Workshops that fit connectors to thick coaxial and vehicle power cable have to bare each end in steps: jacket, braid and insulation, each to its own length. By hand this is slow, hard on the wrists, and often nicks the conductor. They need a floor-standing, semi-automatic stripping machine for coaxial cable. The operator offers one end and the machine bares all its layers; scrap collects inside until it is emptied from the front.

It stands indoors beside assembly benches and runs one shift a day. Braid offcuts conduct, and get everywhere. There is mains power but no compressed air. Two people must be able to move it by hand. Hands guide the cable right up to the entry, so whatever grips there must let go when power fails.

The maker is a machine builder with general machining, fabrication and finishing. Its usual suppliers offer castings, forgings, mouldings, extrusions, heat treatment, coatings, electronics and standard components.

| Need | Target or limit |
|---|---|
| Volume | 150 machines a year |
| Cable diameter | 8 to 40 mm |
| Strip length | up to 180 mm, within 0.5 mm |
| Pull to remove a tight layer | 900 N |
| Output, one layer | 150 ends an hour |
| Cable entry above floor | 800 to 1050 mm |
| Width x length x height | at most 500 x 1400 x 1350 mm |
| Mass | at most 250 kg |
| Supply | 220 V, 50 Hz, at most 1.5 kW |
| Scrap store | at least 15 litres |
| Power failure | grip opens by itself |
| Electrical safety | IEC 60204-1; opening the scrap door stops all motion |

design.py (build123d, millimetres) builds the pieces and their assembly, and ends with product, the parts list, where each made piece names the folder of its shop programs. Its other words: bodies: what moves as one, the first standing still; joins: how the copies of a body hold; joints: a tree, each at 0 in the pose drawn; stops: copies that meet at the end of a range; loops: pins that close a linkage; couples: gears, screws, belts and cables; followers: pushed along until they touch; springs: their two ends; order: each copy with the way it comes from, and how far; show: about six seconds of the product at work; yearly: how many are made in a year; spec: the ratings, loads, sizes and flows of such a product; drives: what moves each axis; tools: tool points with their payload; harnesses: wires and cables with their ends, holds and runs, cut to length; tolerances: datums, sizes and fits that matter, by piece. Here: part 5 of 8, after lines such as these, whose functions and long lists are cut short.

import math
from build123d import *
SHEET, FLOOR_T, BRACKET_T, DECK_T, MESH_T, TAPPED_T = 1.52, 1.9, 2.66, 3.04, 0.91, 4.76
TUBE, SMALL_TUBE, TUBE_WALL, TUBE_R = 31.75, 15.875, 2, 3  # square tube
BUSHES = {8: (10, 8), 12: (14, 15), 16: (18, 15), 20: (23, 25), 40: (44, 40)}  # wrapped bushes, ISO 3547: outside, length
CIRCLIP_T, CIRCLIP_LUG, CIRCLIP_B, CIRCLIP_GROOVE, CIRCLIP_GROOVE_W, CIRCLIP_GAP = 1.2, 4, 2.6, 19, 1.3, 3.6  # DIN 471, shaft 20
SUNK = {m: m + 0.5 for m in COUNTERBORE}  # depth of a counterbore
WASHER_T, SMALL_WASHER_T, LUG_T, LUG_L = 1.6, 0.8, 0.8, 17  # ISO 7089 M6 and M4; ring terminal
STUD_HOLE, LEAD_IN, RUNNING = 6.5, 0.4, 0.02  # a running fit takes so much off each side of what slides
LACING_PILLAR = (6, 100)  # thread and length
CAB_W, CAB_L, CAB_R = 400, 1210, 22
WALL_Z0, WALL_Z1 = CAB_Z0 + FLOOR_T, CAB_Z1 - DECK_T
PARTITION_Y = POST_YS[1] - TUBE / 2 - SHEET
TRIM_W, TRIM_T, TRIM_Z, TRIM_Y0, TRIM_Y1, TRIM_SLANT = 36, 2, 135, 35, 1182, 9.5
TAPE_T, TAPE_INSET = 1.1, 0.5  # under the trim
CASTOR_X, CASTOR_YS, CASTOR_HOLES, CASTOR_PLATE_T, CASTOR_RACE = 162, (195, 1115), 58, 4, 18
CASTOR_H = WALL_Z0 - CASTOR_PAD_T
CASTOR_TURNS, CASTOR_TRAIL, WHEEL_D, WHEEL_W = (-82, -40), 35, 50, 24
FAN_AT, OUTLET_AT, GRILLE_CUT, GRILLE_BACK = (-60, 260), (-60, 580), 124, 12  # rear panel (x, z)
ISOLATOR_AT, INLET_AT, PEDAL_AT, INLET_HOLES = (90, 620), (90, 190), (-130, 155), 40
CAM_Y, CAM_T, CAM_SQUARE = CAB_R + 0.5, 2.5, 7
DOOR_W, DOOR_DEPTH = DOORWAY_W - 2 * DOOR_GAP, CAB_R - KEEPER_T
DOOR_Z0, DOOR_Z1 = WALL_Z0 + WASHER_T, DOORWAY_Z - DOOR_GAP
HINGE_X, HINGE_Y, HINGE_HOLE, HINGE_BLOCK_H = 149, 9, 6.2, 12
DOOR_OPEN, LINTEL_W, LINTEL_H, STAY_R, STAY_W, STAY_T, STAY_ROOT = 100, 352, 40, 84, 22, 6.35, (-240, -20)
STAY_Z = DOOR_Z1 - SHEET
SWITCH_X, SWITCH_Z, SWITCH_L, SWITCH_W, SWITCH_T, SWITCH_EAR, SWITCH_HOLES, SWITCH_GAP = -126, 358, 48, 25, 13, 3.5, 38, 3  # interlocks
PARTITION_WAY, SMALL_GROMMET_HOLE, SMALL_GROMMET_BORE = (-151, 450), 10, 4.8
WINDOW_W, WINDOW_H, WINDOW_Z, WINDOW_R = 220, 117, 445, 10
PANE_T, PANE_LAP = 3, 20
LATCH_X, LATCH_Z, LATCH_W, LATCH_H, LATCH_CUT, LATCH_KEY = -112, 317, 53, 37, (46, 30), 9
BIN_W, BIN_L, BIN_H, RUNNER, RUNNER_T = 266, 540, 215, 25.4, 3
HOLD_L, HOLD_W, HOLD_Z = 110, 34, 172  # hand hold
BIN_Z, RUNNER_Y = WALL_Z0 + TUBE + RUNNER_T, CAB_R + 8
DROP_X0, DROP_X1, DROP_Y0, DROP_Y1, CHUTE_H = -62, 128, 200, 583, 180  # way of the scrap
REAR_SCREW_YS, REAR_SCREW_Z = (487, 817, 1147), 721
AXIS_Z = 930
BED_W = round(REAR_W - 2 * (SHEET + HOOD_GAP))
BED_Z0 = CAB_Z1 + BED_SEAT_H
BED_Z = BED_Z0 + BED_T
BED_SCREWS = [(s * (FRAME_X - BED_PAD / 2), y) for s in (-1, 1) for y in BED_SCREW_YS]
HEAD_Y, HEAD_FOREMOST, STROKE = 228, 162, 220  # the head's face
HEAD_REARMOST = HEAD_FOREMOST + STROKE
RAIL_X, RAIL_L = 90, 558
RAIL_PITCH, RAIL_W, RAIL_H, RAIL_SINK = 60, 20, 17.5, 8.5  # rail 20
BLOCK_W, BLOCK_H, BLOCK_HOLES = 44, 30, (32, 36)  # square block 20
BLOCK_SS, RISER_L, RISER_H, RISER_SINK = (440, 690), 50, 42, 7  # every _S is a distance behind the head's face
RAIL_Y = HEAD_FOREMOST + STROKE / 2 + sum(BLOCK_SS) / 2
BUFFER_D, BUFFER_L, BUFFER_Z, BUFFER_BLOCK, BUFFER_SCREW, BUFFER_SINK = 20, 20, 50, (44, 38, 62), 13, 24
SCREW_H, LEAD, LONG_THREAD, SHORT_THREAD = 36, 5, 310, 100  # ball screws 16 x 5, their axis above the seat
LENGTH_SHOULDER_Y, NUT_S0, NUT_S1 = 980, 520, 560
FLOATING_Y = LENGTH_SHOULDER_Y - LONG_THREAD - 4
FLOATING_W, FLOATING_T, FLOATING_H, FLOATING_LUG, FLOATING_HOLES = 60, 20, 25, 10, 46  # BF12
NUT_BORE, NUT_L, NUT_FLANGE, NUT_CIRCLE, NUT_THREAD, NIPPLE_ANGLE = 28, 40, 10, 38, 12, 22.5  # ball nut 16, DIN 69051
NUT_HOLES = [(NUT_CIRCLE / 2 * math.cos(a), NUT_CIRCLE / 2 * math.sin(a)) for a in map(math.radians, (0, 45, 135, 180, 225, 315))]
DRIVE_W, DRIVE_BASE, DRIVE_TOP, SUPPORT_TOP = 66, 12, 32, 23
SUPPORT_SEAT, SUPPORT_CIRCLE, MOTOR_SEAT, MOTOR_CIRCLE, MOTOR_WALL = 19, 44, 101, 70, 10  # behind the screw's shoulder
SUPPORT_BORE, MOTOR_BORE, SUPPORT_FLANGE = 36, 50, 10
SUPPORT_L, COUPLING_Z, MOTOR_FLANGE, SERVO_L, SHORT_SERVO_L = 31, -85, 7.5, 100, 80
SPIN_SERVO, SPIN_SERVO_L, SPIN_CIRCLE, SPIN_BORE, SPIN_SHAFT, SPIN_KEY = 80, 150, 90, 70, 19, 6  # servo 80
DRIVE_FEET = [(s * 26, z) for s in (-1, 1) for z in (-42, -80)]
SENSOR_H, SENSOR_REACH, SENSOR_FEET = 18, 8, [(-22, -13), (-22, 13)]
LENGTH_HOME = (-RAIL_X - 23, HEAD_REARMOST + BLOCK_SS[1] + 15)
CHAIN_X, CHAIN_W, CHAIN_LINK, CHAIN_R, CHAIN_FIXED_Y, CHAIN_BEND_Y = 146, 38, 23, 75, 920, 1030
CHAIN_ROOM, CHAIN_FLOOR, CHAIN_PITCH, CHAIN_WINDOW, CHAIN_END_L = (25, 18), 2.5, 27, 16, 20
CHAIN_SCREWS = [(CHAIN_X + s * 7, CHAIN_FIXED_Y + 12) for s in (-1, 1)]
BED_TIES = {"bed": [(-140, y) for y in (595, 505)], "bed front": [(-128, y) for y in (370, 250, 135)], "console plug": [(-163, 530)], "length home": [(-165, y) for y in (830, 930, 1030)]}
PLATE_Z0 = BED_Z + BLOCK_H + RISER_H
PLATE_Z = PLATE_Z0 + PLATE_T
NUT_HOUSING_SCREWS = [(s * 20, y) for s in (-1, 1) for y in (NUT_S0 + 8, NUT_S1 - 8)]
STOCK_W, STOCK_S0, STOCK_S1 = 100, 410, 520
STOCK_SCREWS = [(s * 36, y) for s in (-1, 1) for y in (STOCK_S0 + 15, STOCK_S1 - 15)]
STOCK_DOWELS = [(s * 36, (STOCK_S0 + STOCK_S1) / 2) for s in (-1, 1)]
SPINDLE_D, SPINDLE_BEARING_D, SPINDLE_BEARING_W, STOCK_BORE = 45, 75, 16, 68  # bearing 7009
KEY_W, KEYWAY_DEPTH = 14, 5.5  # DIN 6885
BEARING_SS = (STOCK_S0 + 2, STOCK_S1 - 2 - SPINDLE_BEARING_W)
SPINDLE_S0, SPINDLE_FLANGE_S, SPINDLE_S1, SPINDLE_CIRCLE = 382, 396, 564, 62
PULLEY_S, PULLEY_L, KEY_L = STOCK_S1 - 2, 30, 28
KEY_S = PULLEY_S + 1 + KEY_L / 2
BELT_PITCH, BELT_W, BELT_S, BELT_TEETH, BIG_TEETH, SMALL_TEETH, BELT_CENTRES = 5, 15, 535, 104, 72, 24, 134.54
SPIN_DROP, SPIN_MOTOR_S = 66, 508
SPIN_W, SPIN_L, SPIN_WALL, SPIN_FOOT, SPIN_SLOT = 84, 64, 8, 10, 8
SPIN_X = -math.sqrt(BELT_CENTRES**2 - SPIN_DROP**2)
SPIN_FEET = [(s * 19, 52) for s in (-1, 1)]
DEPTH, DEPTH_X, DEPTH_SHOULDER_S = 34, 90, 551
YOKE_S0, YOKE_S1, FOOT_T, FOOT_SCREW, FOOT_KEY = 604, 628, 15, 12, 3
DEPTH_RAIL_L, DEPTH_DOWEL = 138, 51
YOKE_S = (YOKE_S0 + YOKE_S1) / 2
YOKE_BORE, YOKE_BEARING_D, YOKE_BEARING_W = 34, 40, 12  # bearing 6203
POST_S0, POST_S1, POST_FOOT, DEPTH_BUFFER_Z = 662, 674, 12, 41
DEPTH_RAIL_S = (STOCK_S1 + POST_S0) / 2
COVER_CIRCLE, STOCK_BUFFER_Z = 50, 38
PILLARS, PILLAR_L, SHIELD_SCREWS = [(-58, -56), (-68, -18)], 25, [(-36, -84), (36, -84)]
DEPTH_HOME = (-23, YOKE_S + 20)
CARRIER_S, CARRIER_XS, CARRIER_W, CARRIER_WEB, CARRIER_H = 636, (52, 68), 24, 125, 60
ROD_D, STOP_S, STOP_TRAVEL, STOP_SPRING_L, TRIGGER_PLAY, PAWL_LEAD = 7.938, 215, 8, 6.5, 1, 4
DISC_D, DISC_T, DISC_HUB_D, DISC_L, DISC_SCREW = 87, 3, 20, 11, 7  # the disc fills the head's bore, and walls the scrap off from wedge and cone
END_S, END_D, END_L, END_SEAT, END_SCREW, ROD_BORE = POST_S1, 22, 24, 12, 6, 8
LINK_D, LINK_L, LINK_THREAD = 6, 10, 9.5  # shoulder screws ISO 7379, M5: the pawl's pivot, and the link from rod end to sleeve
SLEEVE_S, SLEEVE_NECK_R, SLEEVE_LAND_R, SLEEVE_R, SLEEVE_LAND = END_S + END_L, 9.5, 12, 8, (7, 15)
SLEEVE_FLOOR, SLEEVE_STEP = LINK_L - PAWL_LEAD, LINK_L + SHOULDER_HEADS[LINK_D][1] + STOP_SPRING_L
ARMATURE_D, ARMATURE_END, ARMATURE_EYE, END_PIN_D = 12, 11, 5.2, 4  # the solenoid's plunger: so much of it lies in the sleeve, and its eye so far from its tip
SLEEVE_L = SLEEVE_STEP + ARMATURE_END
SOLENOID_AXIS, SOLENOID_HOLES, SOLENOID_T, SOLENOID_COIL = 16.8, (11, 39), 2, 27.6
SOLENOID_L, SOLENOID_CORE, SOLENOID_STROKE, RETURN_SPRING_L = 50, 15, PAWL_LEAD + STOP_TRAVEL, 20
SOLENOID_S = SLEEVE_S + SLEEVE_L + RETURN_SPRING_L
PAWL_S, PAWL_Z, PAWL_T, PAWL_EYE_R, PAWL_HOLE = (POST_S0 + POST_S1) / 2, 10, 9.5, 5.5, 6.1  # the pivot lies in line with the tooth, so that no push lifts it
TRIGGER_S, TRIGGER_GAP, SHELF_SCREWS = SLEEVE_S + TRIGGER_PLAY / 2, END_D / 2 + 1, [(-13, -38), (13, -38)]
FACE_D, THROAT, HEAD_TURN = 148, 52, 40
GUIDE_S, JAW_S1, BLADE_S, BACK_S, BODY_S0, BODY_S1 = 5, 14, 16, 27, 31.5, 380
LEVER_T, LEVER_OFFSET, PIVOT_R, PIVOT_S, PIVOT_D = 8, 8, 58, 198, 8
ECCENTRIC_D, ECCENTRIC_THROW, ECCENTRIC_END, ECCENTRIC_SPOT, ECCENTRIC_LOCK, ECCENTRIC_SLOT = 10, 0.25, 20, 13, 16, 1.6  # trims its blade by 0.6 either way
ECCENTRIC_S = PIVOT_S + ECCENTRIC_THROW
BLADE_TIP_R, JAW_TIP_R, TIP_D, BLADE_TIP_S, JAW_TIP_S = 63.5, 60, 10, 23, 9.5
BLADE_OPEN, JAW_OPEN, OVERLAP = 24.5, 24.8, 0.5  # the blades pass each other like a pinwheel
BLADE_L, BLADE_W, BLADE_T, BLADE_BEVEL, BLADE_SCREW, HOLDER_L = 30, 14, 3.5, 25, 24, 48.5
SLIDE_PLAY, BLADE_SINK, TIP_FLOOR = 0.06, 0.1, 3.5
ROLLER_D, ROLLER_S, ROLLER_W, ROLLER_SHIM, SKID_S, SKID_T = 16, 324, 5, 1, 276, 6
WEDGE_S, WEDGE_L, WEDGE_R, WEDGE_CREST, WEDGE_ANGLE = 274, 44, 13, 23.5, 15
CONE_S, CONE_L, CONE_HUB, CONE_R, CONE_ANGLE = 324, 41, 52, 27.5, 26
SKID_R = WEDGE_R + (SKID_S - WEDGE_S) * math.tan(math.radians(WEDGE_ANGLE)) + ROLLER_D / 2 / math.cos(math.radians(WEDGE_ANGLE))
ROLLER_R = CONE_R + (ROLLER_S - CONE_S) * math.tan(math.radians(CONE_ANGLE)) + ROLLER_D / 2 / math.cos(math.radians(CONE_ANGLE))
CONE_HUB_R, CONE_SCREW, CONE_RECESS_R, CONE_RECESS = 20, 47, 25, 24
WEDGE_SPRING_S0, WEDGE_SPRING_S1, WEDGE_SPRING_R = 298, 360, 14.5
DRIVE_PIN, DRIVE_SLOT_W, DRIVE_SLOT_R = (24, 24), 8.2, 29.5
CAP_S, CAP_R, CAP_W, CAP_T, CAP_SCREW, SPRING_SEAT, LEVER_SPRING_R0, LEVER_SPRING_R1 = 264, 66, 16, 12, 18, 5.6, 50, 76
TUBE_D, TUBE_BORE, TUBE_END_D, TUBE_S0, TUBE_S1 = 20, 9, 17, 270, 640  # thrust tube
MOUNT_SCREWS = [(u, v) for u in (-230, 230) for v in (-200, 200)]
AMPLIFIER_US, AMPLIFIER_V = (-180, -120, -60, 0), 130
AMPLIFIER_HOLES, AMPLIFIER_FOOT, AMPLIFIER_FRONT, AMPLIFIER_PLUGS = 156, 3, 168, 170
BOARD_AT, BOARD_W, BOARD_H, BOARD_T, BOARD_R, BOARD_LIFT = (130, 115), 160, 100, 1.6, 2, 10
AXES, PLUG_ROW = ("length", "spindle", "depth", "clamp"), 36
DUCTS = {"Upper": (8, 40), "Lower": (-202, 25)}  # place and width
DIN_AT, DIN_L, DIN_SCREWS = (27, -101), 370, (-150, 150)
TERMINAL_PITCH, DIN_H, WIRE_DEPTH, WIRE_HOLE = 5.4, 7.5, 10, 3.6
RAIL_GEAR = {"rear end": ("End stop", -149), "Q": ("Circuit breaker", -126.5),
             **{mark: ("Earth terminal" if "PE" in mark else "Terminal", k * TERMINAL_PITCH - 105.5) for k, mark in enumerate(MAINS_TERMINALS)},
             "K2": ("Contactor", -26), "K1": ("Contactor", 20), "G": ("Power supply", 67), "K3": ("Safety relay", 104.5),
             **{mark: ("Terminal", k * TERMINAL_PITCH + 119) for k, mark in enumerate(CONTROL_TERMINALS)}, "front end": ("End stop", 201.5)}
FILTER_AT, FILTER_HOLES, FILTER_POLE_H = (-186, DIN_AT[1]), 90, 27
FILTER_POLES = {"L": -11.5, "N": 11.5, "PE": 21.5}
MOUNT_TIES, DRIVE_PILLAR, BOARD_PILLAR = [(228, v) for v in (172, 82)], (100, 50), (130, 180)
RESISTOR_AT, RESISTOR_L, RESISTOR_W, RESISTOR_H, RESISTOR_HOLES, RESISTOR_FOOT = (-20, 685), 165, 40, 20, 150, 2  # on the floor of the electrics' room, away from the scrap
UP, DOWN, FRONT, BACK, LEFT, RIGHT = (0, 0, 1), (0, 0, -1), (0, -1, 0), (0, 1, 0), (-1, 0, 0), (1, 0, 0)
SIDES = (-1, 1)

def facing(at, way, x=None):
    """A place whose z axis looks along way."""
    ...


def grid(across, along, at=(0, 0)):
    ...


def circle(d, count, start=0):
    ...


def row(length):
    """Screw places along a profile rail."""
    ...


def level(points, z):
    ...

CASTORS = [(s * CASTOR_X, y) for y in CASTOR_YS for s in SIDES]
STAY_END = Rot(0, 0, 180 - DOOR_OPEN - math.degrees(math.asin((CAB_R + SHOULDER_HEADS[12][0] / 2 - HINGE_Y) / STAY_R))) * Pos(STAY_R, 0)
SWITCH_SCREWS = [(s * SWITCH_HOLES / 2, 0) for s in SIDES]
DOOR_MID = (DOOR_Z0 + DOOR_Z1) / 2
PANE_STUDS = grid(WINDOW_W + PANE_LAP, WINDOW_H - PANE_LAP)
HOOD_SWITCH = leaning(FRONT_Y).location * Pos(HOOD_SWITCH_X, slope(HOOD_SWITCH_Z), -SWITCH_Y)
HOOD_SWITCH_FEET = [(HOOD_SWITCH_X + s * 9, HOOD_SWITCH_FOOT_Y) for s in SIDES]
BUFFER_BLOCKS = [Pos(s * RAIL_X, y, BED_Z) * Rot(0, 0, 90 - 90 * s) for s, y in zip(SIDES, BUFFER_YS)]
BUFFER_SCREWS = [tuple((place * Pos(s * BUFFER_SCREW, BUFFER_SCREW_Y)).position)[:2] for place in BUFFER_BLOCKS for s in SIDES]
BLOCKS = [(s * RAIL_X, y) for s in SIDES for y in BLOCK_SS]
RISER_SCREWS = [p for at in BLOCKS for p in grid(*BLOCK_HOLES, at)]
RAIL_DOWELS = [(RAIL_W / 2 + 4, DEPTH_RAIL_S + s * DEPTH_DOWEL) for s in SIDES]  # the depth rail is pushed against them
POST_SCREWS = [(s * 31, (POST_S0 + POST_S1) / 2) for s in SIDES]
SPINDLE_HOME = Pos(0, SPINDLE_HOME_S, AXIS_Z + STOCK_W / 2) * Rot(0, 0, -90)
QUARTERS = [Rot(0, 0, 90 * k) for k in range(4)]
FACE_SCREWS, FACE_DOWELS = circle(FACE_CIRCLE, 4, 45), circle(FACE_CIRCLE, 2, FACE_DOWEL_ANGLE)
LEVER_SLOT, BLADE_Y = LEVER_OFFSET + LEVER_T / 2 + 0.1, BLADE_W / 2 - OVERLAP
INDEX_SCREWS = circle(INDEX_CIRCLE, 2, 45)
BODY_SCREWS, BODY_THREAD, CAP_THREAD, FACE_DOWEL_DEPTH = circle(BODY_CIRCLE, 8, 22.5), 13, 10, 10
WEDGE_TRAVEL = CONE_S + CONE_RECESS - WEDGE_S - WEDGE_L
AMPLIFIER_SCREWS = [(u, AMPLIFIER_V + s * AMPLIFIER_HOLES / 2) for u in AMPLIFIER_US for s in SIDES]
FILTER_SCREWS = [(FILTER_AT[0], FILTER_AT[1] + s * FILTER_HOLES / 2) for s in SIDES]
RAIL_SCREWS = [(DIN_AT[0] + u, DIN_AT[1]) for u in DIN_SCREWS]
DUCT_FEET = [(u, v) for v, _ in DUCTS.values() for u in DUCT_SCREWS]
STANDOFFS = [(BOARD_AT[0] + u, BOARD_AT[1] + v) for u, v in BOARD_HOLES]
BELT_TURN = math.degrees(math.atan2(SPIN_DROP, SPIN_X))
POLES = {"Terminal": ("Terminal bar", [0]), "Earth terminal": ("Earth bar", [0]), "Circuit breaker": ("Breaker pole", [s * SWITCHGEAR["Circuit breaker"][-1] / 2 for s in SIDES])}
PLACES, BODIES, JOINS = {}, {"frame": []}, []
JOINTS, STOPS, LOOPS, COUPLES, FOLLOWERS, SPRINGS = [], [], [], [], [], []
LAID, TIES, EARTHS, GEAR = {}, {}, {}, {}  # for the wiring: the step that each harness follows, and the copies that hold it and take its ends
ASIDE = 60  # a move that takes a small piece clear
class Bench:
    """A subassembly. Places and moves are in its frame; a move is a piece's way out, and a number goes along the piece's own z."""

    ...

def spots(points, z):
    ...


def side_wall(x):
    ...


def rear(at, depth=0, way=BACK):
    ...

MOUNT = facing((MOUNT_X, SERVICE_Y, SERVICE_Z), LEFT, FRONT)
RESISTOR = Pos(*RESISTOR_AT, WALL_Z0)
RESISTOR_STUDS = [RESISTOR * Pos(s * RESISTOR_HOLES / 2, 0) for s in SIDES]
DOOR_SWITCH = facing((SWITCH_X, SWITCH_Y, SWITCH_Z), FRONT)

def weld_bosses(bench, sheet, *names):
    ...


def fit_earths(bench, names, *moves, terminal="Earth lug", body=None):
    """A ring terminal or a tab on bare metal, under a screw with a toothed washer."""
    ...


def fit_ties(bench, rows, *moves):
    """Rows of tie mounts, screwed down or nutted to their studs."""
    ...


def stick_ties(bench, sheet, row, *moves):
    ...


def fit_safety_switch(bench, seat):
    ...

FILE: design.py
def dress_cabinet(shop):
    for k, at in enumerate(CASTORS, 1):
        seat, fork, wheel = Pos(*at, CASTOR_H), f"castor {k}", f"wheel {k}"
        swivel = seat * Rot(0, 0, CASTOR_TURNS[(k - 1) // 2])
        axle = swivel * facing((CASTOR_TRAIL, 0, WHEEL_D / 2 - CASTOR_H), BACK)
        shop.unit([("Castor plate", seat), ("Castor body", swivel, fork), ("Castor wheel", axle, wheel)], -ASIDE)
        for x, y in grid(CASTOR_HOLES, CASTOR_HOLES):
            shop.put("Button screw M6x10", seat * facing((x, y, -CASTOR_PLATE_T), DOWN), 10.3, (x, y, 0))
        shop.joint(fork, "hinge", "frame", fork, seat.position, UP)
        shop.joint(wheel, "hinge", fork, wheel, axle.position, shop.way(UP, axle))
    for s, panel in zip(SIDES, ("Left panel-1", "Right panel-1")):
        for strip in ("Upright", "Long"):
            tape = shop.put(f"{strip} foam tape", side_wall(s * (CAB_W + TAPE_T) / 2 - TAPE_T / 2), 10 * s, join=("glue", panel))
            shop.put(f"{strip} trim", side_wall(s * (CAB_W + 2 * TAPE_T + TRIM_T) / 2 - TRIM_T / 2), 10 * s, join=("glue", tape))
    shop.put("Partition grommet", facing((PARTITION_WAY[0], PARTITION_Y, PARTITION_WAY[1]), BACK), 100, (-CAB_W, 0, 0), join=("snap", "Partition-1"))
    stick_ties(shop, "Left panel-1", "scrap room", ASIDE, (0, -PARTITION_Y, 0))
    fit_safety_switch(shop, DOOR_SWITCH)

    out = (-CAB_W, 0, 0)  # through the service opening
    shop.unit([("Braking resistor", RESISTOR), ("Resistor core", RESISTOR)], 150, out)
    shop.put("Flange nut M4", [stud * Pos(0, 0, RESISTOR_FOOT) for stud in RESISTOR_STUDS], 150, out)
    stick_ties(shop, "Floor-1", "floor", 150, out)
    stick_ties(shop, "Partition-1", "partition", 150, out)
    fit_ties(shop, ["line", "load"], 150, out)
    stick_ties(shop, "Left panel-1", "sill", 30, (0, 0, 100), out)
    grille, _ = shop.unit([("Fan grille", rear(FAN_AT)), ("Fan", rear(FAN_AT, GRILLE_BACK, FRONT))], ASIDE)
    JOINS.append(["Rear panel-1", grille, "snap"])
    shop.put("Outlet grille", rear(OUTLET_AT), ASIDE, join=("snap", "Rear panel-1"))
    switch = shop.unit([("Isolator", rear(ISOLATOR_AT)), ("Isolator knob", rear(ISOLATOR_AT), "isolator knob")], ASIDE)
    shop.put("Ring nut M22", rear(ISOLATOR_AT, SHEET, FRONT), 120, out)
    shop.joint("isolator", "hinge", "frame", "isolator knob", rear(ISOLATOR_AT).position, BACK, (0, 90), holds_by=switch)
    shop.put("Mains inlet", rear(INLET_AT), ASIDE)
    ears = [(INLET_AT[0] + s * INLET_HOLES / 2, INLET_AT[1]) for s in SIDES]
    shop.put("Button screw M3x10", [rear(at, -3) for at in ears], 16)
    shop.put("Nut M3", [rear(at, SHEET, FRONT) for at in ears], 120, (0, 0, ASIDE), out)
    shop.put("Pedal socket", rear(PEDAL_AT, SHEET), -120, (0, 0, 100), out)
    shop.put("Socket nut M16", rear(PEDAL_AT), 30)

def fit_electrics(shop):
    plate, out = Bench("electrics", MOUNT), (-CAB_W, 0, 0)
    plate.put("Mounting plate", Pos())
    rail = plate.put("DIN rail", Pos(*DIN_AT), ASIDE)
    GEAR["Z"], *_ = plate.unit([("Mains filter", Pos(*FILTER_AT))] + [("Filter terminal", Pos(*FILTER_AT) * Pos(FILTER_POLES[pole], 0)) for pole in "LN"], ASIDE)
    for which, (v, _) in DUCTS.items():
        plate.put(f"{which} duct", Pos(0, v), ASIDE)
    plate.screws("Cap screw M4x8", level(RAIL_SCREWS + FILTER_SCREWS, 1) + level(DUCT_FEET, 2), UP)
    fit_ties(plate, ["plate"])
    plate.put("Standoff", spots(STANDOFFS, 0), ASIDE)
    plate.put("Control board", Pos(*BOARD_AT, BOARD_LIFT), ASIDE)
    plate.screws("Button screw M3x6", level(STANDOFFS, BOARD_LIFT + BOARD_T), UP)
    TIES["drive pillar"] = [plate.put("Lacing pillar", Pos(*DRIVE_PILLAR, k * LACING_PILLAR[1]), ASIDE) for k in range(2)]
    TIES["board pillar"] = plate.put("Lacing pillar", [Pos(BOARD_PILLAR)], ASIDE)
    for mark, (name, u) in RAIL_GEAR.items():
        place, (pole, across) = Pos(u, DIN_AT[1], DIN_H), POLES.get(name, ("", []))
        GEAR[mark], *_ = plate.unit([(name, place)] + [(pole, place * Pos(x, 0)) for x in across], 130)
        JOINS.append([rail, GEAR[mark], "snap"])
    for axis, u in zip(AXES, AMPLIFIER_US):
        GEAR[axis] = plate.put("Spindle drive" if axis == "spindle" else "Servo drive", Pos(u, AMPLIFIER_V), 130)
    plate.screws("Cap screw M4x8", level(AMPLIFIER_SCREWS, AMPLIFIER_FOOT), UP)
    fit_earths(plate, ["plate to supply", "plate to drives", "plate to 0 V"], ASIDE)
    plate.lay("Plate mains", "Plate 24 V", "Drive signals")
    shop.take(plate, out)
    shop.put("Washer M6", [MOUNT * place for place in spots(MOUNT_SCREWS, 0)], CAB_W)
    shop.put("Cap screw M6x16", [MOUNT * place for place in spots(MOUNT_SCREWS, WASHER_T)], CAB_W)
    fit_earths(shop, ["inlet", "plate"], 70, (0, 0, 80), out)
    fit_earths(shop, ["plate to cabinet"], out)
    shop.put("Isolator block", rear(ISOLATOR_AT), -50, out, join=("snap", "Isolator-1"))  # its four wires are screwed in first
    shop.lay("Mains", "Resistor", "Cabinet")


def fit_bin_and_door(shop):
    box = Bench("bin", Pos(0, PARTITION_Y - BIN_L, BIN_Z), "bin")
    trough = box.put("Scrap bin", Pos())
    ends = box.put("Bin end", [facing((0, SHEET, 0), FRONT), facing((0, BIN_L - SHEET, 0), BACK, LEFT)], ASIDE, join=("weld", trough))
    inside, high = SHEET + SMALL_TUBE / 2, HOLD_Z + (HOLD_W + SMALL_TUBE) / 2 - TUBE_R
    box.put("Bin grip", [facing((-HOLD_L / 2, y, high), RIGHT) for y in (inside, BIN_L - inside)], (0, 0, ASIDE), join=("weld", *ends))
    shop.take(box, (0, -PARTITION_Y - 10, 0))

    leaf, latch = Bench("door", body="door"), facing((LATCH_X, 0, LATCH_Z), FRONT)
    face, barrel = facing((0, 0, DOOR_MID), BACK, LEFT), latch * Pos(LATCH_KEY, 0)
    door = leaf.put("Door", face)
    hinges = leaf.put("Hinge block", [Pos(HINGE_X, HINGE_Y, z) for z in (DOOR_Z0 + SHEET, DOOR_Z1 - SHEET - HINGE_BLOCK_H)], (0, ASIDE, 0), join=("weld", door))
    spine = leaf.put("Door stiffener", Pos(HINGE_X - 5, SHEET + SMALL_TUBE / 2, DOOR_Z0 + SHEET + HINGE_BLOCK_H), (0, ASIDE, 0), join=("weld", door))
    stay, eye = leaf.put("Door stay", Pos(HINGE_X, HINGE_Y, STAY_Z), (0, ASIDE, 0), join=("weld", door)), Pos(HINGE_X, HINGE_Y, STAY_Z) * STAY_END
    JOINS.extend([[hinge, spine, "weld"] for hinge in hinges] + [[hinges[1], stay, "weld"]])
    weld_bosses(leaf, door, "door")
    pane = face * Pos(0, WINDOW_Z - DOOR_MID, SHEET)
    magnet = facing((SWITCH_X, SHEET, SWITCH_Z), BACK)
    pane_studs = weld_studs(leaf, door, [pane * place for place in spots(PANE_STUDS, 0)])
    magnet_studs = weld_studs(leaf, door, [magnet * place for place in spots(SWITCH_SCREWS, 0)])
    on_studs(leaf, "Door pane", [pane], PANE_T, pane_studs, ASIDE)
    on_studs(leaf, "Coded magnet", [magnet], SWITCH_EAR, magnet_studs, ASIDE)
    lock = leaf.unit([("Latch body", latch), ("Latch key", barrel, "latch")], ASIDE)
    JOINS.append([lock[0], door, "snap"])
    shop.put("Nylon washer M6", Pos(HINGE_X, HINGE_Y, WALL_Z0), (0, -ASIDE, 0))
    shop.take(leaf, (0, -DOOR_DEPTH - 1, 0), (-40, 0, 0), (0, -2 * STAY_R, 0))
    chute = [(0, DROP_Y0 + 50, 0), (0, 0, 350)]
    shop.put("Door pivot", facing((HINGE_X, HINGE_Y, DOOR_Z0), DOWN), 30, body="door")  # both with threadlocker
    shop.put("Door pivot", facing((HINGE_X, HINGE_Y, DOOR_Z1), UP), LINTEL_H + 20, (-100, 100, 0), (0, 0, -LINTEL_H - 100), *chute, body="door")
    stop = shop.put("Door stop", eye, 18, (-130, 30, 0), (0, 0, -100), *chute, body="door")
    shop.put("Nut M10", eye * facing((0, 0, -STAY_T), DOWN), 50, (-130, 30, 0), *chute, body="door")
    shop.put("Latch cam", barrel * Pos(0, 0, -CAM_Y), -5, (130, 0, 0), (0, 10, 100), *chute, body="latch")
    shop.screws("Button screw M5x10", [(barrel * Pos(0, 0, -CAM_Y - CAM_T)).position], BACK, (ASIDE, 0, 0), (0, 0, 100), *chute, body="latch", locked=True)
    fit_earths(shop, ["post"], 130, *chute)
    fit_earths(shop, ["door"], 30, (-80, 0, 30), *chute, body="door")
    shop.lay("Door strap")
    shop.joint("door", "hinge", "frame", "door", (HINGE_X, HINGE_Y, DOOR_MID), UP, (0, DOOR_OPEN), [(door, "Door keeper-1"), (stop, "Door lintel-1")], after={"latch": 90}, holds_by="hand")
    shop.joint("latch", "hinge", "door", "latch", barrel.position, FRONT, (0, 90), holds_by=lock)
    shop.joint("bin", "slide", "frame", "bin", (0, PARTITION_Y - BIN_L / 2, BIN_Z), FRONT, (0, PARTITION_Y + 10), [(ends[1], "Partition-1")], after={"latch": 90, "door": DOOR_OPEN}, comes_out=True, lifts_off=True)


def weld_studs(bench, sheet, places):
    bench.put("Weld stud M4", places, 20, join=("weld", sheet))
    return places


def on_studs(bench, name, places, thick, studs, *moves):
    """Panes or meshes, nutted to studs after coating."""
    bench.put(name, places, *moves)
    bench.put("Flange nut M4", [stud * Pos(0, 0, thick) for stud in studs], 20)


def screw_drive(axis, frame, base, slide, motor, screw, nut_z, rider=None):
    """Bracket, support, ball screw, coupling and servo; z runs along the screw. rider: what is bolted to the nut, where, and its screws' length."""
    drive, rotor, lift = Bench(f"{axis} drive", frame, base), f"{axis} screw", (0, 70, 0)
    drive.put("Drive bracket", Pos())
    drive.unit([("Fixed support", Pos()), ("Fixed support sleeve", Pos(0, 0, -SUPPORT_L), rotor)], -22, lift)
    drive.screws("Cap screw M4x20", level(circle(SUPPORT_CIRCLE, 4, 45), -SUPPORT_SEAT - SUPPORT_FLANGE), DOWN, lift)
    spindle = Bench(rotor, frame, slide)
    pair = spindle.unit([(f"{screw} ball screw", Pos(), rotor), (f"{screw} ball nut", Pos(0, 0, nut_z))])
    if rider:
        spindle.put(rider[0], Pos(0, 0, nut_z) * rider[1], (0, 0, 140))
        spindle.screws(f"Cap screw M5x{rider[2]}", level(NUT_HOLES, nut_z - NUT_FLANGE), DOWN)
    drive.take(spindle, (0, 0, ASIDE))
    drive.put("Lock nut M12", facing((0, 0, -SUPPORT_L), DOWN), 80, body=rotor)
    coupling = drive.put("Coupling", Pos(0, 0, COUPLING_Z), -70, body=rotor, join=("clamp", pair[0]))
    seat = Pos(0, 0, -MOTOR_SEAT) * Rot(0, 0, 90 if axis == "clamp" else 0)
    drive.motor = drive.unit([(motor, seat), (f"{motor} shaft", seat, rotor)], -ASIDE)
    JOINS.append([coupling, drive.motor[1], "clamp"])
    drive.screws("Cap screw M5x16", level(circle(MOTOR_CIRCLE, 4, 45), -MOTOR_SEAT - MOTOR_FLANGE), DOWN)
    drive.joint(rotor, "hinge", base, rotor, (0, 0, -SUPPORT_L / 2), UP)
    COUPLES.append({"follows": rotor, "drive": axis, "ratio": (-360 if axis == "clamp" else 360) / LEAD, "between": pair, "unit": True})
    return drive


def fit_sensor(bench, face, near, thick, *onward):
    """A sensor between two nuts, in a sheet so far behind its face."""
    bench.put("Sensor", face, -ASIDE, *onward)
    bench.put("Sensor nut M8", face * Pos(0, 0, -near), near + 0.2, *onward)
    bench.put("Sensor nut M8", face * facing((0, 0, -near - thick), DOWN), 35, *onward)


def fit_home_sensor(bench, name, place, screw=12):
    sensor = Bench(name, bench.frame * place, bench.body)
    sensor.put("Sensor bracket", Pos())
    fit_sensor(sensor, facing((0, 0, SENSOR_H), RIGHT), SENSOR_REACH, BRACKET_T)
    bench.take(sensor, sensor.way((-20, 0, 0)), (0, 0, 200))
    bench.put(f"Cap screw M4x{screw}", [place * foot for foot in spots(SENSOR_FEET, BRACKET_T)], 200)


def fit_bed(shop):
    above = (0, 0, 100)
    base = Bench("bed")
    bed = base.put("Bed", Pos(0, 0, BED_Z0))
    base.put("Hood seat", [facing((s * BED_W / 2, y, REAR_SCREW_Z), (s, 0, 0)) for s in SIDES for y in REAR_SCREW_YS], 20, join=("press", bed))
    shop.take(base, (0, 0, ASIDE))
    shop.screws("Cap screw M8x25", level(BED_SCREWS, BED_Z - SUNK[8]), UP)
    fit_ties(shop, BED_TIES)
    shop.put("Length rail", [Pos(s * RAIL_X, RAIL_Y, BED_Z) for s in SIDES], ASIDE)
    shop.screws("Cap screw M5x20", [(s * RAIL_X, RAIL_Y + y, BED_Z + RAIL_H - RAIL_SINK) for s in SIDES for y in row(RAIL_L)], UP)
    for s, turn in zip(BLOCK_SS, (180, 0)):
        shop.put("Length rail block", [Pos(side * RAIL_X, HEAD_Y + s, BED_Z) * Rot(0, 0, turn) for side in SIDES], (0, RAIL_L + 20, 0), body="carriage")

    nut_z, upright = LENGTH_SHOULDER_Y - HEAD_Y - NUT_S1, Rot(-90, 0, 0)
    drive = screw_drive("length", facing((0, LENGTH_SHOULDER_Y, BED_Z + SCREW_H), FRONT), "frame", "carriage", "Servo 400 W", "Long", nut_z, ("Nut housing", upright, 20))
    support = drive.unit([("Floating support", Pos(0, 0, LENGTH_SHOULDER_Y - FLOATING_Y) * upright), ("Floating support bearing", Pos(0, 0, LONG_THREAD), "length screw")], (0, 0, ASIDE))
    JOINS.append([support[1], "Long ball screw-1", "press"])
    shop.put("Support spacer", Pos(0, FLOATING_Y, BED_Z), ASIDE)
    shop.take(drive, above)
    shop.screws("Cap screw M6x25", [(x, LENGTH_SHOULDER_Y - z, BED_Z + DRIVE_BASE) for x, z in DRIVE_FEET], UP)
    shop.screws("Cap screw M6x60", [(s * FLOATING_HOLES / 2, FLOATING_Y, BED_Z + SCREW_H + FLOATING_LUG) for s in SIDES], UP)
    shop.put("Buffer block", BUFFER_BLOCKS, above)
    shop.put("Cap screw M6x50", spots(BUFFER_SCREWS, BED_Z + BUFFER_BLOCK[2] - BUFFER_SINK), above)
    shop.put("Buffer", [place * facing((0, 0, BUFFER_Z), FRONT) for place in BUFFER_BLOCKS], 15, above)
    fit_home_sensor(shop, "length home", Pos(*LENGTH_HOME, BED_Z))
    shop.put("Switch bracket", Pos(), above)
    shop.screws("Cap screw M4x12", level(HOOD_SWITCH_FEET, BED_Z + TAPPED_T), UP)
    fit_safety_switch(shop, HOOD_SWITCH)
    return drive.motor


CARRIAGE = Pos(0, HEAD_Y, 0)
ALONG = facing((0, HEAD_Y, AXIS_Z), BACK)  # z behind the head's face
HEAD = ALONG * Rot(0, 0, HEAD_TURN)


def build_levers(head):
    for k, turn in enumerate(QUARTERS, 1):
        for kind, side in (("Blade", 1), ("Jaw", -1)):
            body = f"{kind.lower()} lever {k}"
            arm = Bench(body, HEAD * turn, body)
            lever = arm.put(f"{kind} lever", facing((PIVOT_R, side * LEVER_OFFSET, PIVOT_S), FRONT))
            arm.put("Bush 8", facing((PIVOT_R, side * LEVER_OFFSET - LEVER_T / 2, PIVOT_S), BACK), 20, join=("press", lever))
            cheek = LEVER_OFFSET - LEVER_T / 2
            if kind == "Blade":
                seat = facing((ROLLER_R, cheek, ROLLER_S), FRONT)
                arm.put("Shim ring 5", seat, 20)
                rider = arm.unit([("Roller inner ring", seat * Pos(0, 0, ROLLER_SHIM)), ("Roller", seat * Pos(0, 0, ROLLER_SHIM), f"roller {k}")], 20)[1]
                arm.put("Cap screw M5x12", seat * Pos(0, 0, ROLLER_SHIM + ROLLER_W), 20)
            else:
                seat = facing((SKID_R, -cheek, SKID_S), BACK)
                rider = arm.put("Skid", seat, 20)
                arm.put("Cap screw M5x12", seat * Pos(0, 0, SKID_T), 20)
            head.take(arm, (turn * Pos(-22, 0, 0)).position, (0, 0, -ROLLER_S))
            arm.joint(body, "hinge", "spindle", body, (PIVOT_R, side * LEVER_OFFSET, PIVOT_S), BACK, (-1, 9))  # the cone turns a blade lever from 0 to 7.9, the wedge a jaw lever from 0 to 6.9
            FOLLOWERS.append({"joint": body, "between": [rider, "Blade cone-1" if kind == "Blade" else "Centring wedge-1"], "toward": -1})
        arm.joint(f"roller {k}", "hinge", f"blade lever {k}", f"roller {k}", (ROLLER_R, 0, ROLLER_S), BACK)
    for k, turn in enumerate(QUARTERS, 1):
        station, cap = Bench("", HEAD * turn), turn * facing((CAP_R, 0, CAP_S), RIGHT, UP)
        head.put("Lever spacer", turn * facing((PIVOT_R, 0.05 - cheek, PIVOT_S), BACK), (turn * Pos(ASIDE, 0, 0)).position)
        head.put("Eccentric", [turn * facing((PIVOT_R, 0, ECCENTRIC_S), (0, s, 0), DOWN) for s in SIDES], 100)
        head.put("Set screw M4x6", [turn * facing((PIVOT_R + ECCENTRIC_D / 2 + 6, s * ECCENTRIC_LOCK, ECCENTRIC_S), RIGHT) for s in SIDES], 20)
        for kind, t in (("blade", LEVER_OFFSET), ("jaw", -LEVER_OFFSET)):
            spring = head.put("Lever spring", turn * facing((LEVER_SPRING_R0, t, CAP_S), RIGHT), ASIDE)
            station.spring(spring, f"{kind} lever {k}", (LEVER_SPRING_R0, t, CAP_S), "spindle", (LEVER_SPRING_R1, t, CAP_S))
        head.put("Spring cap", cap, ASIDE)
        head.screws("Cap screw M4x16", [(cap * Pos(0, s * CAP_SCREW, CAP_T - SUNK[4])).position for s in SIDES], (turn * Pos(RIGHT)).position, locked=True)


def build_head():
    head = Bench("head", HEAD, "spindle")
    body = head.put("Head body", Pos())
    build_levers(head)
    head.put("Dowel 6x30", spots(FACE_DOWELS, BODY_S0 - 21), -ASIDE, join=("press", body))
    return head


def close_head(head):
    """The stop goes in behind the levers' tips; then blades, jaws and their guides."""
    feeler = Bench("stop rod", ALONG, "stop rod")
    feeler.put("Stop rod", Pos(0, 0, STOP_S + DISC_T))
    feeler.put("Stop disc", Pos(0, 0, STOP_S), -20)
    feeler.screws("Set screw M4x6", [(ROD_D / 2 + 6, 0, STOP_S + DISC_SCREW)], RIGHT)
    head.take(feeler, (0, 0, -END_S - END_L))
    head.put("Back plate", Pos(), -ASIDE)
    for k, turn in enumerate(QUARTERS, 1):
        blade = Bench(f"blade {k}", HEAD * turn * Pos(BLADE_OPEN, BLADE_Y, BLADE_S + SLIDE_PLAY / 2), f"blade {k}")
        blade.put("Blade holder", Pos())
        blade.put("Blade", Pos(0, 0, BLADE_SINK), -20)
        blade.screws("Countersunk screw M4x10", [(BLADE_SCREW, 0, BLADE_SINK)], DOWN)
        head.take(blade, (0, 0, -ASIDE))
    head.put("Guide disc", Pos(), -ASIDE)
    for k, turn in enumerate(QUARTERS, 1):
        head.put("Centring jaw", turn * Pos(JAW_OPEN, 0, GUIDE_S + SLIDE_PLAY / 2), -ASIDE, body=f"jaw {k}")
        station = Bench("", HEAD * turn)
        for kind, slide, tip, reach in (("blade", "Blade holder", (BLADE_TIP_R, LEVER_OFFSET, BLADE_TIP_S), BLADE_OPEN), ("jaw", "Centring jaw", (JAW_TIP_R, -LEVER_OFFSET, JAW_TIP_S), JAW_OPEN)):
            station.joint(f"{kind} {k}", "slide", "spindle", f"{kind} {k}", tip, LEFT, (-OVERLAP, reach))  # a blade goes 24 and a jaw 22.8, with the sine of its lever's turn
            COUPLES.append({"follows": f"{kind} {k}", "drive": f"{kind} lever {k}", "ratio": round((PIVOT_S - tip[2]) * math.sin(math.radians(6)) / 6, 3), "between": [f"{slide}-{k}", f"{kind.title()} lever-{k}"]})
    head.put("Face cover", Pos(), -ASIDE)
    head.screws("Countersunk screw M6x45", level(FACE_SCREWS, 0), DOWN)


def build_spindle():  # all screws that turn with it are set with medium threadlocker
    push = Bench("thrust tube", HEAD, "thrust tube")
    tube = push.put("Thrust tube", Pos())
    push.put("Bush 8", [facing((0, 0, TUBE_S0 + BUSHES[8][1]), DOWN), Pos(0, 0, TUBE_S1 - BUSHES[8][1])], 20, join=("press", tube))
    push.put("Circlip", Pos(0, 0, CONE_S + CONE_HUB), -120, join=("snap", tube))
    cone = push.put("Blade cone", Plane((0, 0, CONE_S), x_dir=(to_pin := Vector(DRIVE_PIN).normalized())).location, -120)
    push.screws("Set screw M5x10", [to_pin * (TUBE_D / 2 - RUNNING + 10) + (0, 0, CONE_S + CONE_SCREW)], to_pin)
    spring = push.put("Wedge spring", Pos(0, 0, WEDGE_SPRING_S0), -120)
    wedge = push.put("Centring wedge", Pos(0, 0, WEDGE_S), -ASIDE, body="wedge")
    clip = push.put("Circlip", Pos(0, 0, WEDGE_S - CIRCLIP_T), -20, join=("snap", tube))
    push.spring(spring, "wedge", (0, 0, WEDGE_SPRING_S0), "thrust tube", (0, 0, WEDGE_SPRING_S1))
    push.joint("spindle", "hinge", "carriage", "spindle", (0, 0, (STOCK_S0 + STOCK_S1) / 2), UP)
    push.joint("thrust tube", "slide", "spindle", "thrust tube", (0, 0, SPINDLE_S0), DOWN, (0, DEPTH))
    push.joint("wedge", "slide", "thrust tube", "wedge", (0, 0, WEDGE_S), UP, (0, WEDGE_TRAVEL), [(wedge, clip), (wedge, cone)], after={"depth": DEPTH})  # it yields once the jaws meet the cable
    LOOPS.append({"between": ["yoke", "thrust tube"], "at": push.point((0, 0, YOKE_S1 - YOKE_BEARING_W / 2)), "axis": push.way(UP)})

    rotor = Bench("spindle", HEAD, "spindle")
    spindle = rotor.put("Spindle", Pos())
    rotor.put("Bush 20", [facing((0, 0, SPINDLE_S0 + BUSHES[TUBE_D][1]), DOWN), Pos(0, 0, SPINDLE_S1 - BUSHES[TUBE_D][1])], 40, join=("press", spindle))
    flange = rotor.put("Head flange", Pos(), -ASIDE)
    rotor.screws("Cap screw M6x20", level(circle(SPINDLE_CIRCLE, 6, 15), BODY_S1 + SUNK[6]), DOWN)
    rotor.put("Drive pin", Pos(*DRIVE_PIN, CONE_S - 2), -ASIDE, join=("press", flange))
    rotor.take(push, (0, 0, -330))
    rotor.take(build_head(), (0, 0, -130))
    rotor.screws("Cap screw M6x20", level(BODY_SCREWS, SPINDLE_FLANGE_S - SUNK[6]), UP)
    rotor.screws("Cap screw M4x8", level(INDEX_SCREWS, SPINDLE_FLANGE_S), UP)
    close_head(rotor)
    seat = Pos(0, 0, BEARING_SS[0])
    rotor.unit([("Spindle bearing inner ring", seat), ("Spindle bearing outer ring", seat, "carriage")], 170)
    rotor.put("Bearing spacer", seat * Pos(0, 0, SPINDLE_BEARING_W), 170)
    return rotor


def fit_stop(slide, post):
    shelf = Bench("trigger", CARRIAGE, "carriage")
    shelf.put("Solenoid bracket", Pos(0, POST_S1, AXIS_Z))
    fit_sensor(shelf, Pos(0, TRIGGER_S, AXIS_Z - TRIGGER_GAP), SOLENOID_AXIS - TRIGGER_GAP, TAPPED_T)
    slide.take(shelf, (0, ASIDE, 0))
    slide.screws("Cap screw M5x16", [(x, POST_S1 + TAPPED_T, AXIS_Z + z) for x, z in SHELF_SCREWS], BACK, locked=True)

    magnet = Bench("solenoid", CARRIAGE, "plunger")
    tail, head, tip, heel = (facing((0, SLEEVE_S + s, AXIS_Z), BACK) for s in (0, SLEEVE_STEP - STOP_SPRING_L, SLEEVE_STEP, SLEEVE_L))
    end = magnet.put("Rod end", facing((0, END_S, AXIS_Z), BACK), body="stop rod")
    draw = magnet.put("Draw sleeve", tail, 20)
    link = magnet.put("Shoulder screw", tail, ASIDE, body="stop rod")  # with threadlocker, as is the pawl's
    magnet.spring(magnet.put("Stop spring", head, 30), "stop rod", head.position, "plunger", tip.position)
    magnet.spring(magnet.put("Return spring", heel, 30, body="carriage"), "plunger", heel.position, "carriage", (0, SOLENOID_S, AXIS_Z))
    solenoid = magnet.unit([("Solenoid", Pos(0, SOLENOID_S, AXIS_Z), "carriage"), ("Solenoid plunger", tip)], (0, ASIDE, 0))
    pin = magnet.put("Spring pin", tip * facing((-SLEEVE_R, 0, ARMATURE_EYE), RIGHT), 30, join=("press", solenoid[1]))
    JOINS.append([draw, pin, "press"])
    slide.take(magnet, (0, 140, 0))
    slide.screws("Set screw M4x6", [(ROD_D / 2 + 6, END_S + END_SCREW, AXIS_Z)], RIGHT, body="stop rod")
    seats = [(0, SOLENOID_S + y, AXIS_Z - SOLENOID_AXIS - TAPPED_T - SMALL_WASHER_T) for y in SOLENOID_HOLES]
    slide.put("Washer M4", [Pos(at) for at in seats], -20)
    slide.screws("Cap screw M4x8", seats, DOWN, locked=True)

    pawl = slide.put("Stop pawl", Pos(0, PAWL_S, AXIS_Z), ASIDE, body="pawl")
    slide.put("Shoulder screw", facing((-LINK_L / 2, PAWL_S, AXIS_Z + PAWL_Z), RIGHT), ASIDE)
    slide.joint("stop", "slide", "carriage", "plunger", (0, SOLENOID_S, AXIS_Z), BACK, (0, SOLENOID_STROKE), [(draw, end), solenoid[::-1]])
    slide.joint("trigger", "slide", "carriage", "stop rod", tail.position, BACK, (0, STOP_TRAVEL), [(end, post)])
    slide.joint("pawl", "hinge", "carriage", "pawl", (0, PAWL_S, AXIS_Z + PAWL_Z), RIGHT, (-1, 8))  # the sleeve lifts it from 0 to 3.9
    FOLLOWERS.extend([{"joint": "pawl", "between": [pawl, draw], "toward": -1}, {"joint": "trigger", "between": [link, draw], "toward": -1}])
    return solenoid

def fit_carriage(shop):
    slide, above = Bench("carriage", CARRIAGE, "carriage", shop.steps), (0, 0, 200)
    table = Bench("carriage plate", CARRIAGE, "carriage")
    plate = table.put("Carriage plate", Pos(0, 0, PLATE_Z0))
    table.put("Dowel 8x24", spots(STOCK_DOWELS, PLATE_Z - 12), ASIDE, join=("press", plate))
    table.put("Dowel 8x18", spots(RAIL_DOWELS, PLATE_Z0), ASIDE, join=("press", plate))
    table.put("Headstock", Pos(0, STOCK_S0, AXIS_Z), ASIDE)
    table.screws("Cap screw M8x25", level(STOCK_SCREWS, PLATE_Z0 + SUNK[8]), DOWN)
    table.put("Depth rail", Pos(0, DEPTH_RAIL_S, PLATE_Z), above)
    table.screws("Cap screw M5x20", [(0, DEPTH_RAIL_S + y, PLATE_Z + RAIL_H - RAIL_SINK) for y in row(DEPTH_RAIL_L)], UP)
    table.put("Depth rail block", Pos(0, YOKE_S, PLATE_Z), (0, 150, 0), body="yoke")
    front_buffer = table.put("Buffer", facing((0, STOCK_S1, PLATE_Z + STOCK_BUFFER_Z), BACK), 15, above)
    risers = slide.put("Riser", spots(BLOCKS, BED_Z + BLOCK_H), ASIDE)
    slide.take(table, (0, 0, ASIDE))
    slide.screws("Cap screw M5x55", level(RISER_SCREWS, PLATE_Z - RISER_SINK), UP)
    slide.screws("Cap screw M6x20", level(NUT_HOUSING_SCREWS, PLATE_Z - SUNK[6]), UP)
    slide.joint("length", "slide", "frame", "carriage", (0, NUT_S1, BED_Z + SCREW_H), BACK, (HEAD_FOREMOST - HEAD_Y, HEAD_REARMOST - HEAD_Y), [(risers[0], "Buffer-1"), (risers[3], "Buffer-2")])

    fork = Bench("yoke", CARRIAGE, "yoke")
    foot = fork.put("Yoke foot", Pos(0, YOKE_S, PLATE_Z + BLOCK_H))
    fork.put("Yoke", Pos(0, YOKE_S0, AXIS_Z), ASIDE)
    fork.screws("Cap screw M6x16", [(s * FOOT_SCREW, YOKE_S, PLATE_Z + BLOCK_H + SUNK[6]) for s in SIDES], DOWN)
    seat = facing((0, YOKE_S1 - YOKE_BEARING_W, AXIS_Z), BACK)
    fork.unit([("Thrust bearing outer ring", seat), ("Thrust bearing inner ring", seat, "thrust tube")], ASIDE)

    turning = Bench("spindle", HEAD, "spindle", shop.steps)
    slide.take(build_spindle(), (0, -300, 0), above)
    seat = facing((0, 0, BEARING_SS[1] + SPINDLE_BEARING_W), DOWN)  # back to back with the front one
    turning.unit([("Spindle bearing inner ring", seat), ("Spindle bearing outer ring", seat, "carriage")], -150)
    shield = facing((0, STOCK_S1, AXIS_Z), FRONT)
    back = Bench("belt shield", CARRIAGE * shield, "carriage")
    back.put("Belt shield", Pos())
    back.put("Guard pillar", [facing((*at, -BRACKET_T), DOWN) for at in PILLARS], 20)
    back.put("Nut M4", spots(PILLARS, 0), 20)
    slide.take(back, (0, 30, 0), (0, 0, 10), (0, 150, 0))
    slide.screws("Button screw M4x10", [(x, STOCK_S1 + BRACKET_T, AXIS_Z + z) for x, z in SHIELD_SCREWS], BACK, locked=True)
    turning.put("Spindle key", Pos(SPINDLE_D / 2 - KEYWAY_DEPTH, 0, KEY_S), (6, 0, 0), 140)
    pulley = turning.put("Spindle pulley", Pos(0, 0, PULLEY_S), 130)
    turning.put("Lock nut M45", Pos(0, 0, PULLEY_S + PULLEY_L), 100)

    spin, run = Bench("spindle motor", CARRIAGE * Pos(SPIN_X, SPIN_MOTOR_S, AXIS_Z - SPIN_DROP), "carriage"), facing((0, 0, 0), BACK) * Rot(0, 0, BELT_TURN)
    wheel = run * Pos(0, 0, BELT_S - SPIN_MOTOR_S)
    spin.put("Motor bracket", Pos())
    spin_motor = spin.unit([("Spindle servo", facing((0, 0, 0), BACK, LEFT)), ("Spindle servo shaft", run, "spindle motor")], -ASIDE)
    spin.screws("Cap screw M6x16", [(x, -MOTOR_FLANGE, z) for x, z in circle(SPIN_CIRCLE, 4, 45)], FRONT)
    pinion = spin.put("Motor pulley", wheel, ASIDE, body="spindle motor")
    spin.put("Set screw M4x6", wheel * facing((0, SPIN_SHAFT / 2 + 6, -14), BACK), 20, body="spindle motor")
    spin.joint("spindle motor", "hinge", "carriage", "spindle motor", (0, 0, 0), BACK)
    slide.take(spin, (-100, 0, 0))
    feet = [(SPIN_X + x, SPIN_MOTOR_S + y) for x, y in SPIN_FEET]
    slide.put("Washer M6", spots(feet, PLATE_Z + SPIN_FOOT), above)
    slide.screws("Cap screw M6x25", level(feet, PLATE_Z + SPIN_FOOT + WASHER_T), UP)
    belt = slide.put("Timing belt", Pos(0, BELT_S, AXIS_Z) * run, in_place="wound")  # endless, slipped over both pulleys with the motor slid in
    COUPLES.append({"follows": "spindle motor", "drive": "spindle", "between": [pinion, pulley], "belt": belt})
    lid = shield * Pos(0, 0, -BRACKET_T - PILLAR_L - SHEET)
    slide.put("Belt guard", lid, -130)
    slide.put("Button screw M4x8", [lid * facing((*at, 0), DOWN) for at in PILLARS], 20)

    slide.take(fork, (0, 100, 0))
    slide.screws("Cap screw M5x20", level(grid(*BLOCK_HOLES, (0, YOKE_S)), PLATE_Z + BLOCK_H + FOOT_T), UP, body="yoke")
    slide.put("Bearing cover", facing((0, YOKE_S1, AXIS_Z), BACK), 70, above, body="yoke")
    slide.screws("Cap screw M4x10", [(x, YOKE_S1 + BRACKET_T, AXIS_Z + z) for x, z in circle(COVER_CIRCLE, 4)], BACK, body="yoke", locked=True)
    turning.put("Lock nut M17", Pos(0, 0, YOKE_S1), ASIDE, body="thrust tube")
    rear = Bench("stop post", CARRIAGE, "carriage")
    post = rear.put("Stop post", Pos(0, POST_S0, AXIS_Z))
    rear_buffer = rear.put("Buffer", facing((0, POST_S0, PLATE_Z + DEPTH_BUFFER_Z), FRONT), 20)
    slide.take(rear, (0, ASIDE, 0))
    slide.screws("Cap screw M6x25", level(POST_SCREWS, PLATE_Z + POST_FOOT), UP)
    slide.joint("depth", "slide", "carriage", "yoke", (0, YOKE_S, PLATE_Z + RAIL_H), FRONT, (0, DEPTH), [(foot, rear_buffer), (foot, front_buffer)])

    seat, nut_z = facing((DEPTH_X, DEPTH_SHOULDER_S, PLATE_Z + SCREW_H), BACK, LEFT), YOKE_S0 - DEPTH_SHOULDER_S
    drive = screw_drive("depth", CARRIAGE * seat, "carriage", "yoke", "Servo 200 W", "Short", nut_z)
    slide.take(drive, (0, -50, 0), (100, 0, 0))
    slide.screws("Cap screw M6x25", [(DEPTH_X + x, DEPTH_SHOULDER_S + z, PLATE_Z + DRIVE_BASE) for x, z in DRIVE_FEET], UP)
    slide.screws("Cap screw M5x20", [(DEPTH_X + x, YOKE_S0 - NUT_FLANGE, PLATE_Z + SCREW_H + z) for x, z in NUT_HOLES], FRONT, body="yoke")
    fit_home_sensor(slide, "depth home", Pos(*DEPTH_HOME, PLATE_Z))
    fit_home_sensor(slide, "spindle home", SPINDLE_HOME, 10)

    solenoid = fit_stop(slide, post)

    slide.put("Chain carrier", Pos(0, CARRIER_S, PLATE_Z), (160, 0, 0))
    slide.screws("Cap screw M5x16", [(x, CARRIER_S, PLATE_Z + TAPPED_T) for x in CARRIER_XS], UP)
    slide.put("Drag chain end", Pos(CHAIN_X, CARRIER_S, PLATE_Z + CARRIER_H), ASIDE)
    slide.screws("Countersunk screw M4x8", [(x, CARRIER_S, PLATE_Z + CARRIER_H + CHAIN_FLOOR) for x, _ in CHAIN_SCREWS], UP)
    fit_ties(slide, ["headstock", "carriage plate", "carrier"])
    shop.put("Drag chain", Pos(CHAIN_X, CHAIN_BEND_Y, BED_Z), (0, CHAIN_END_L + 2, 0), (80, 0, 0))
    shop.screws("Button screw M4x10", level(CHAIN_SCREWS, BED_Z + CHAIN_FLOOR), UP)
    return spin_motor, drive.motor, solenoid
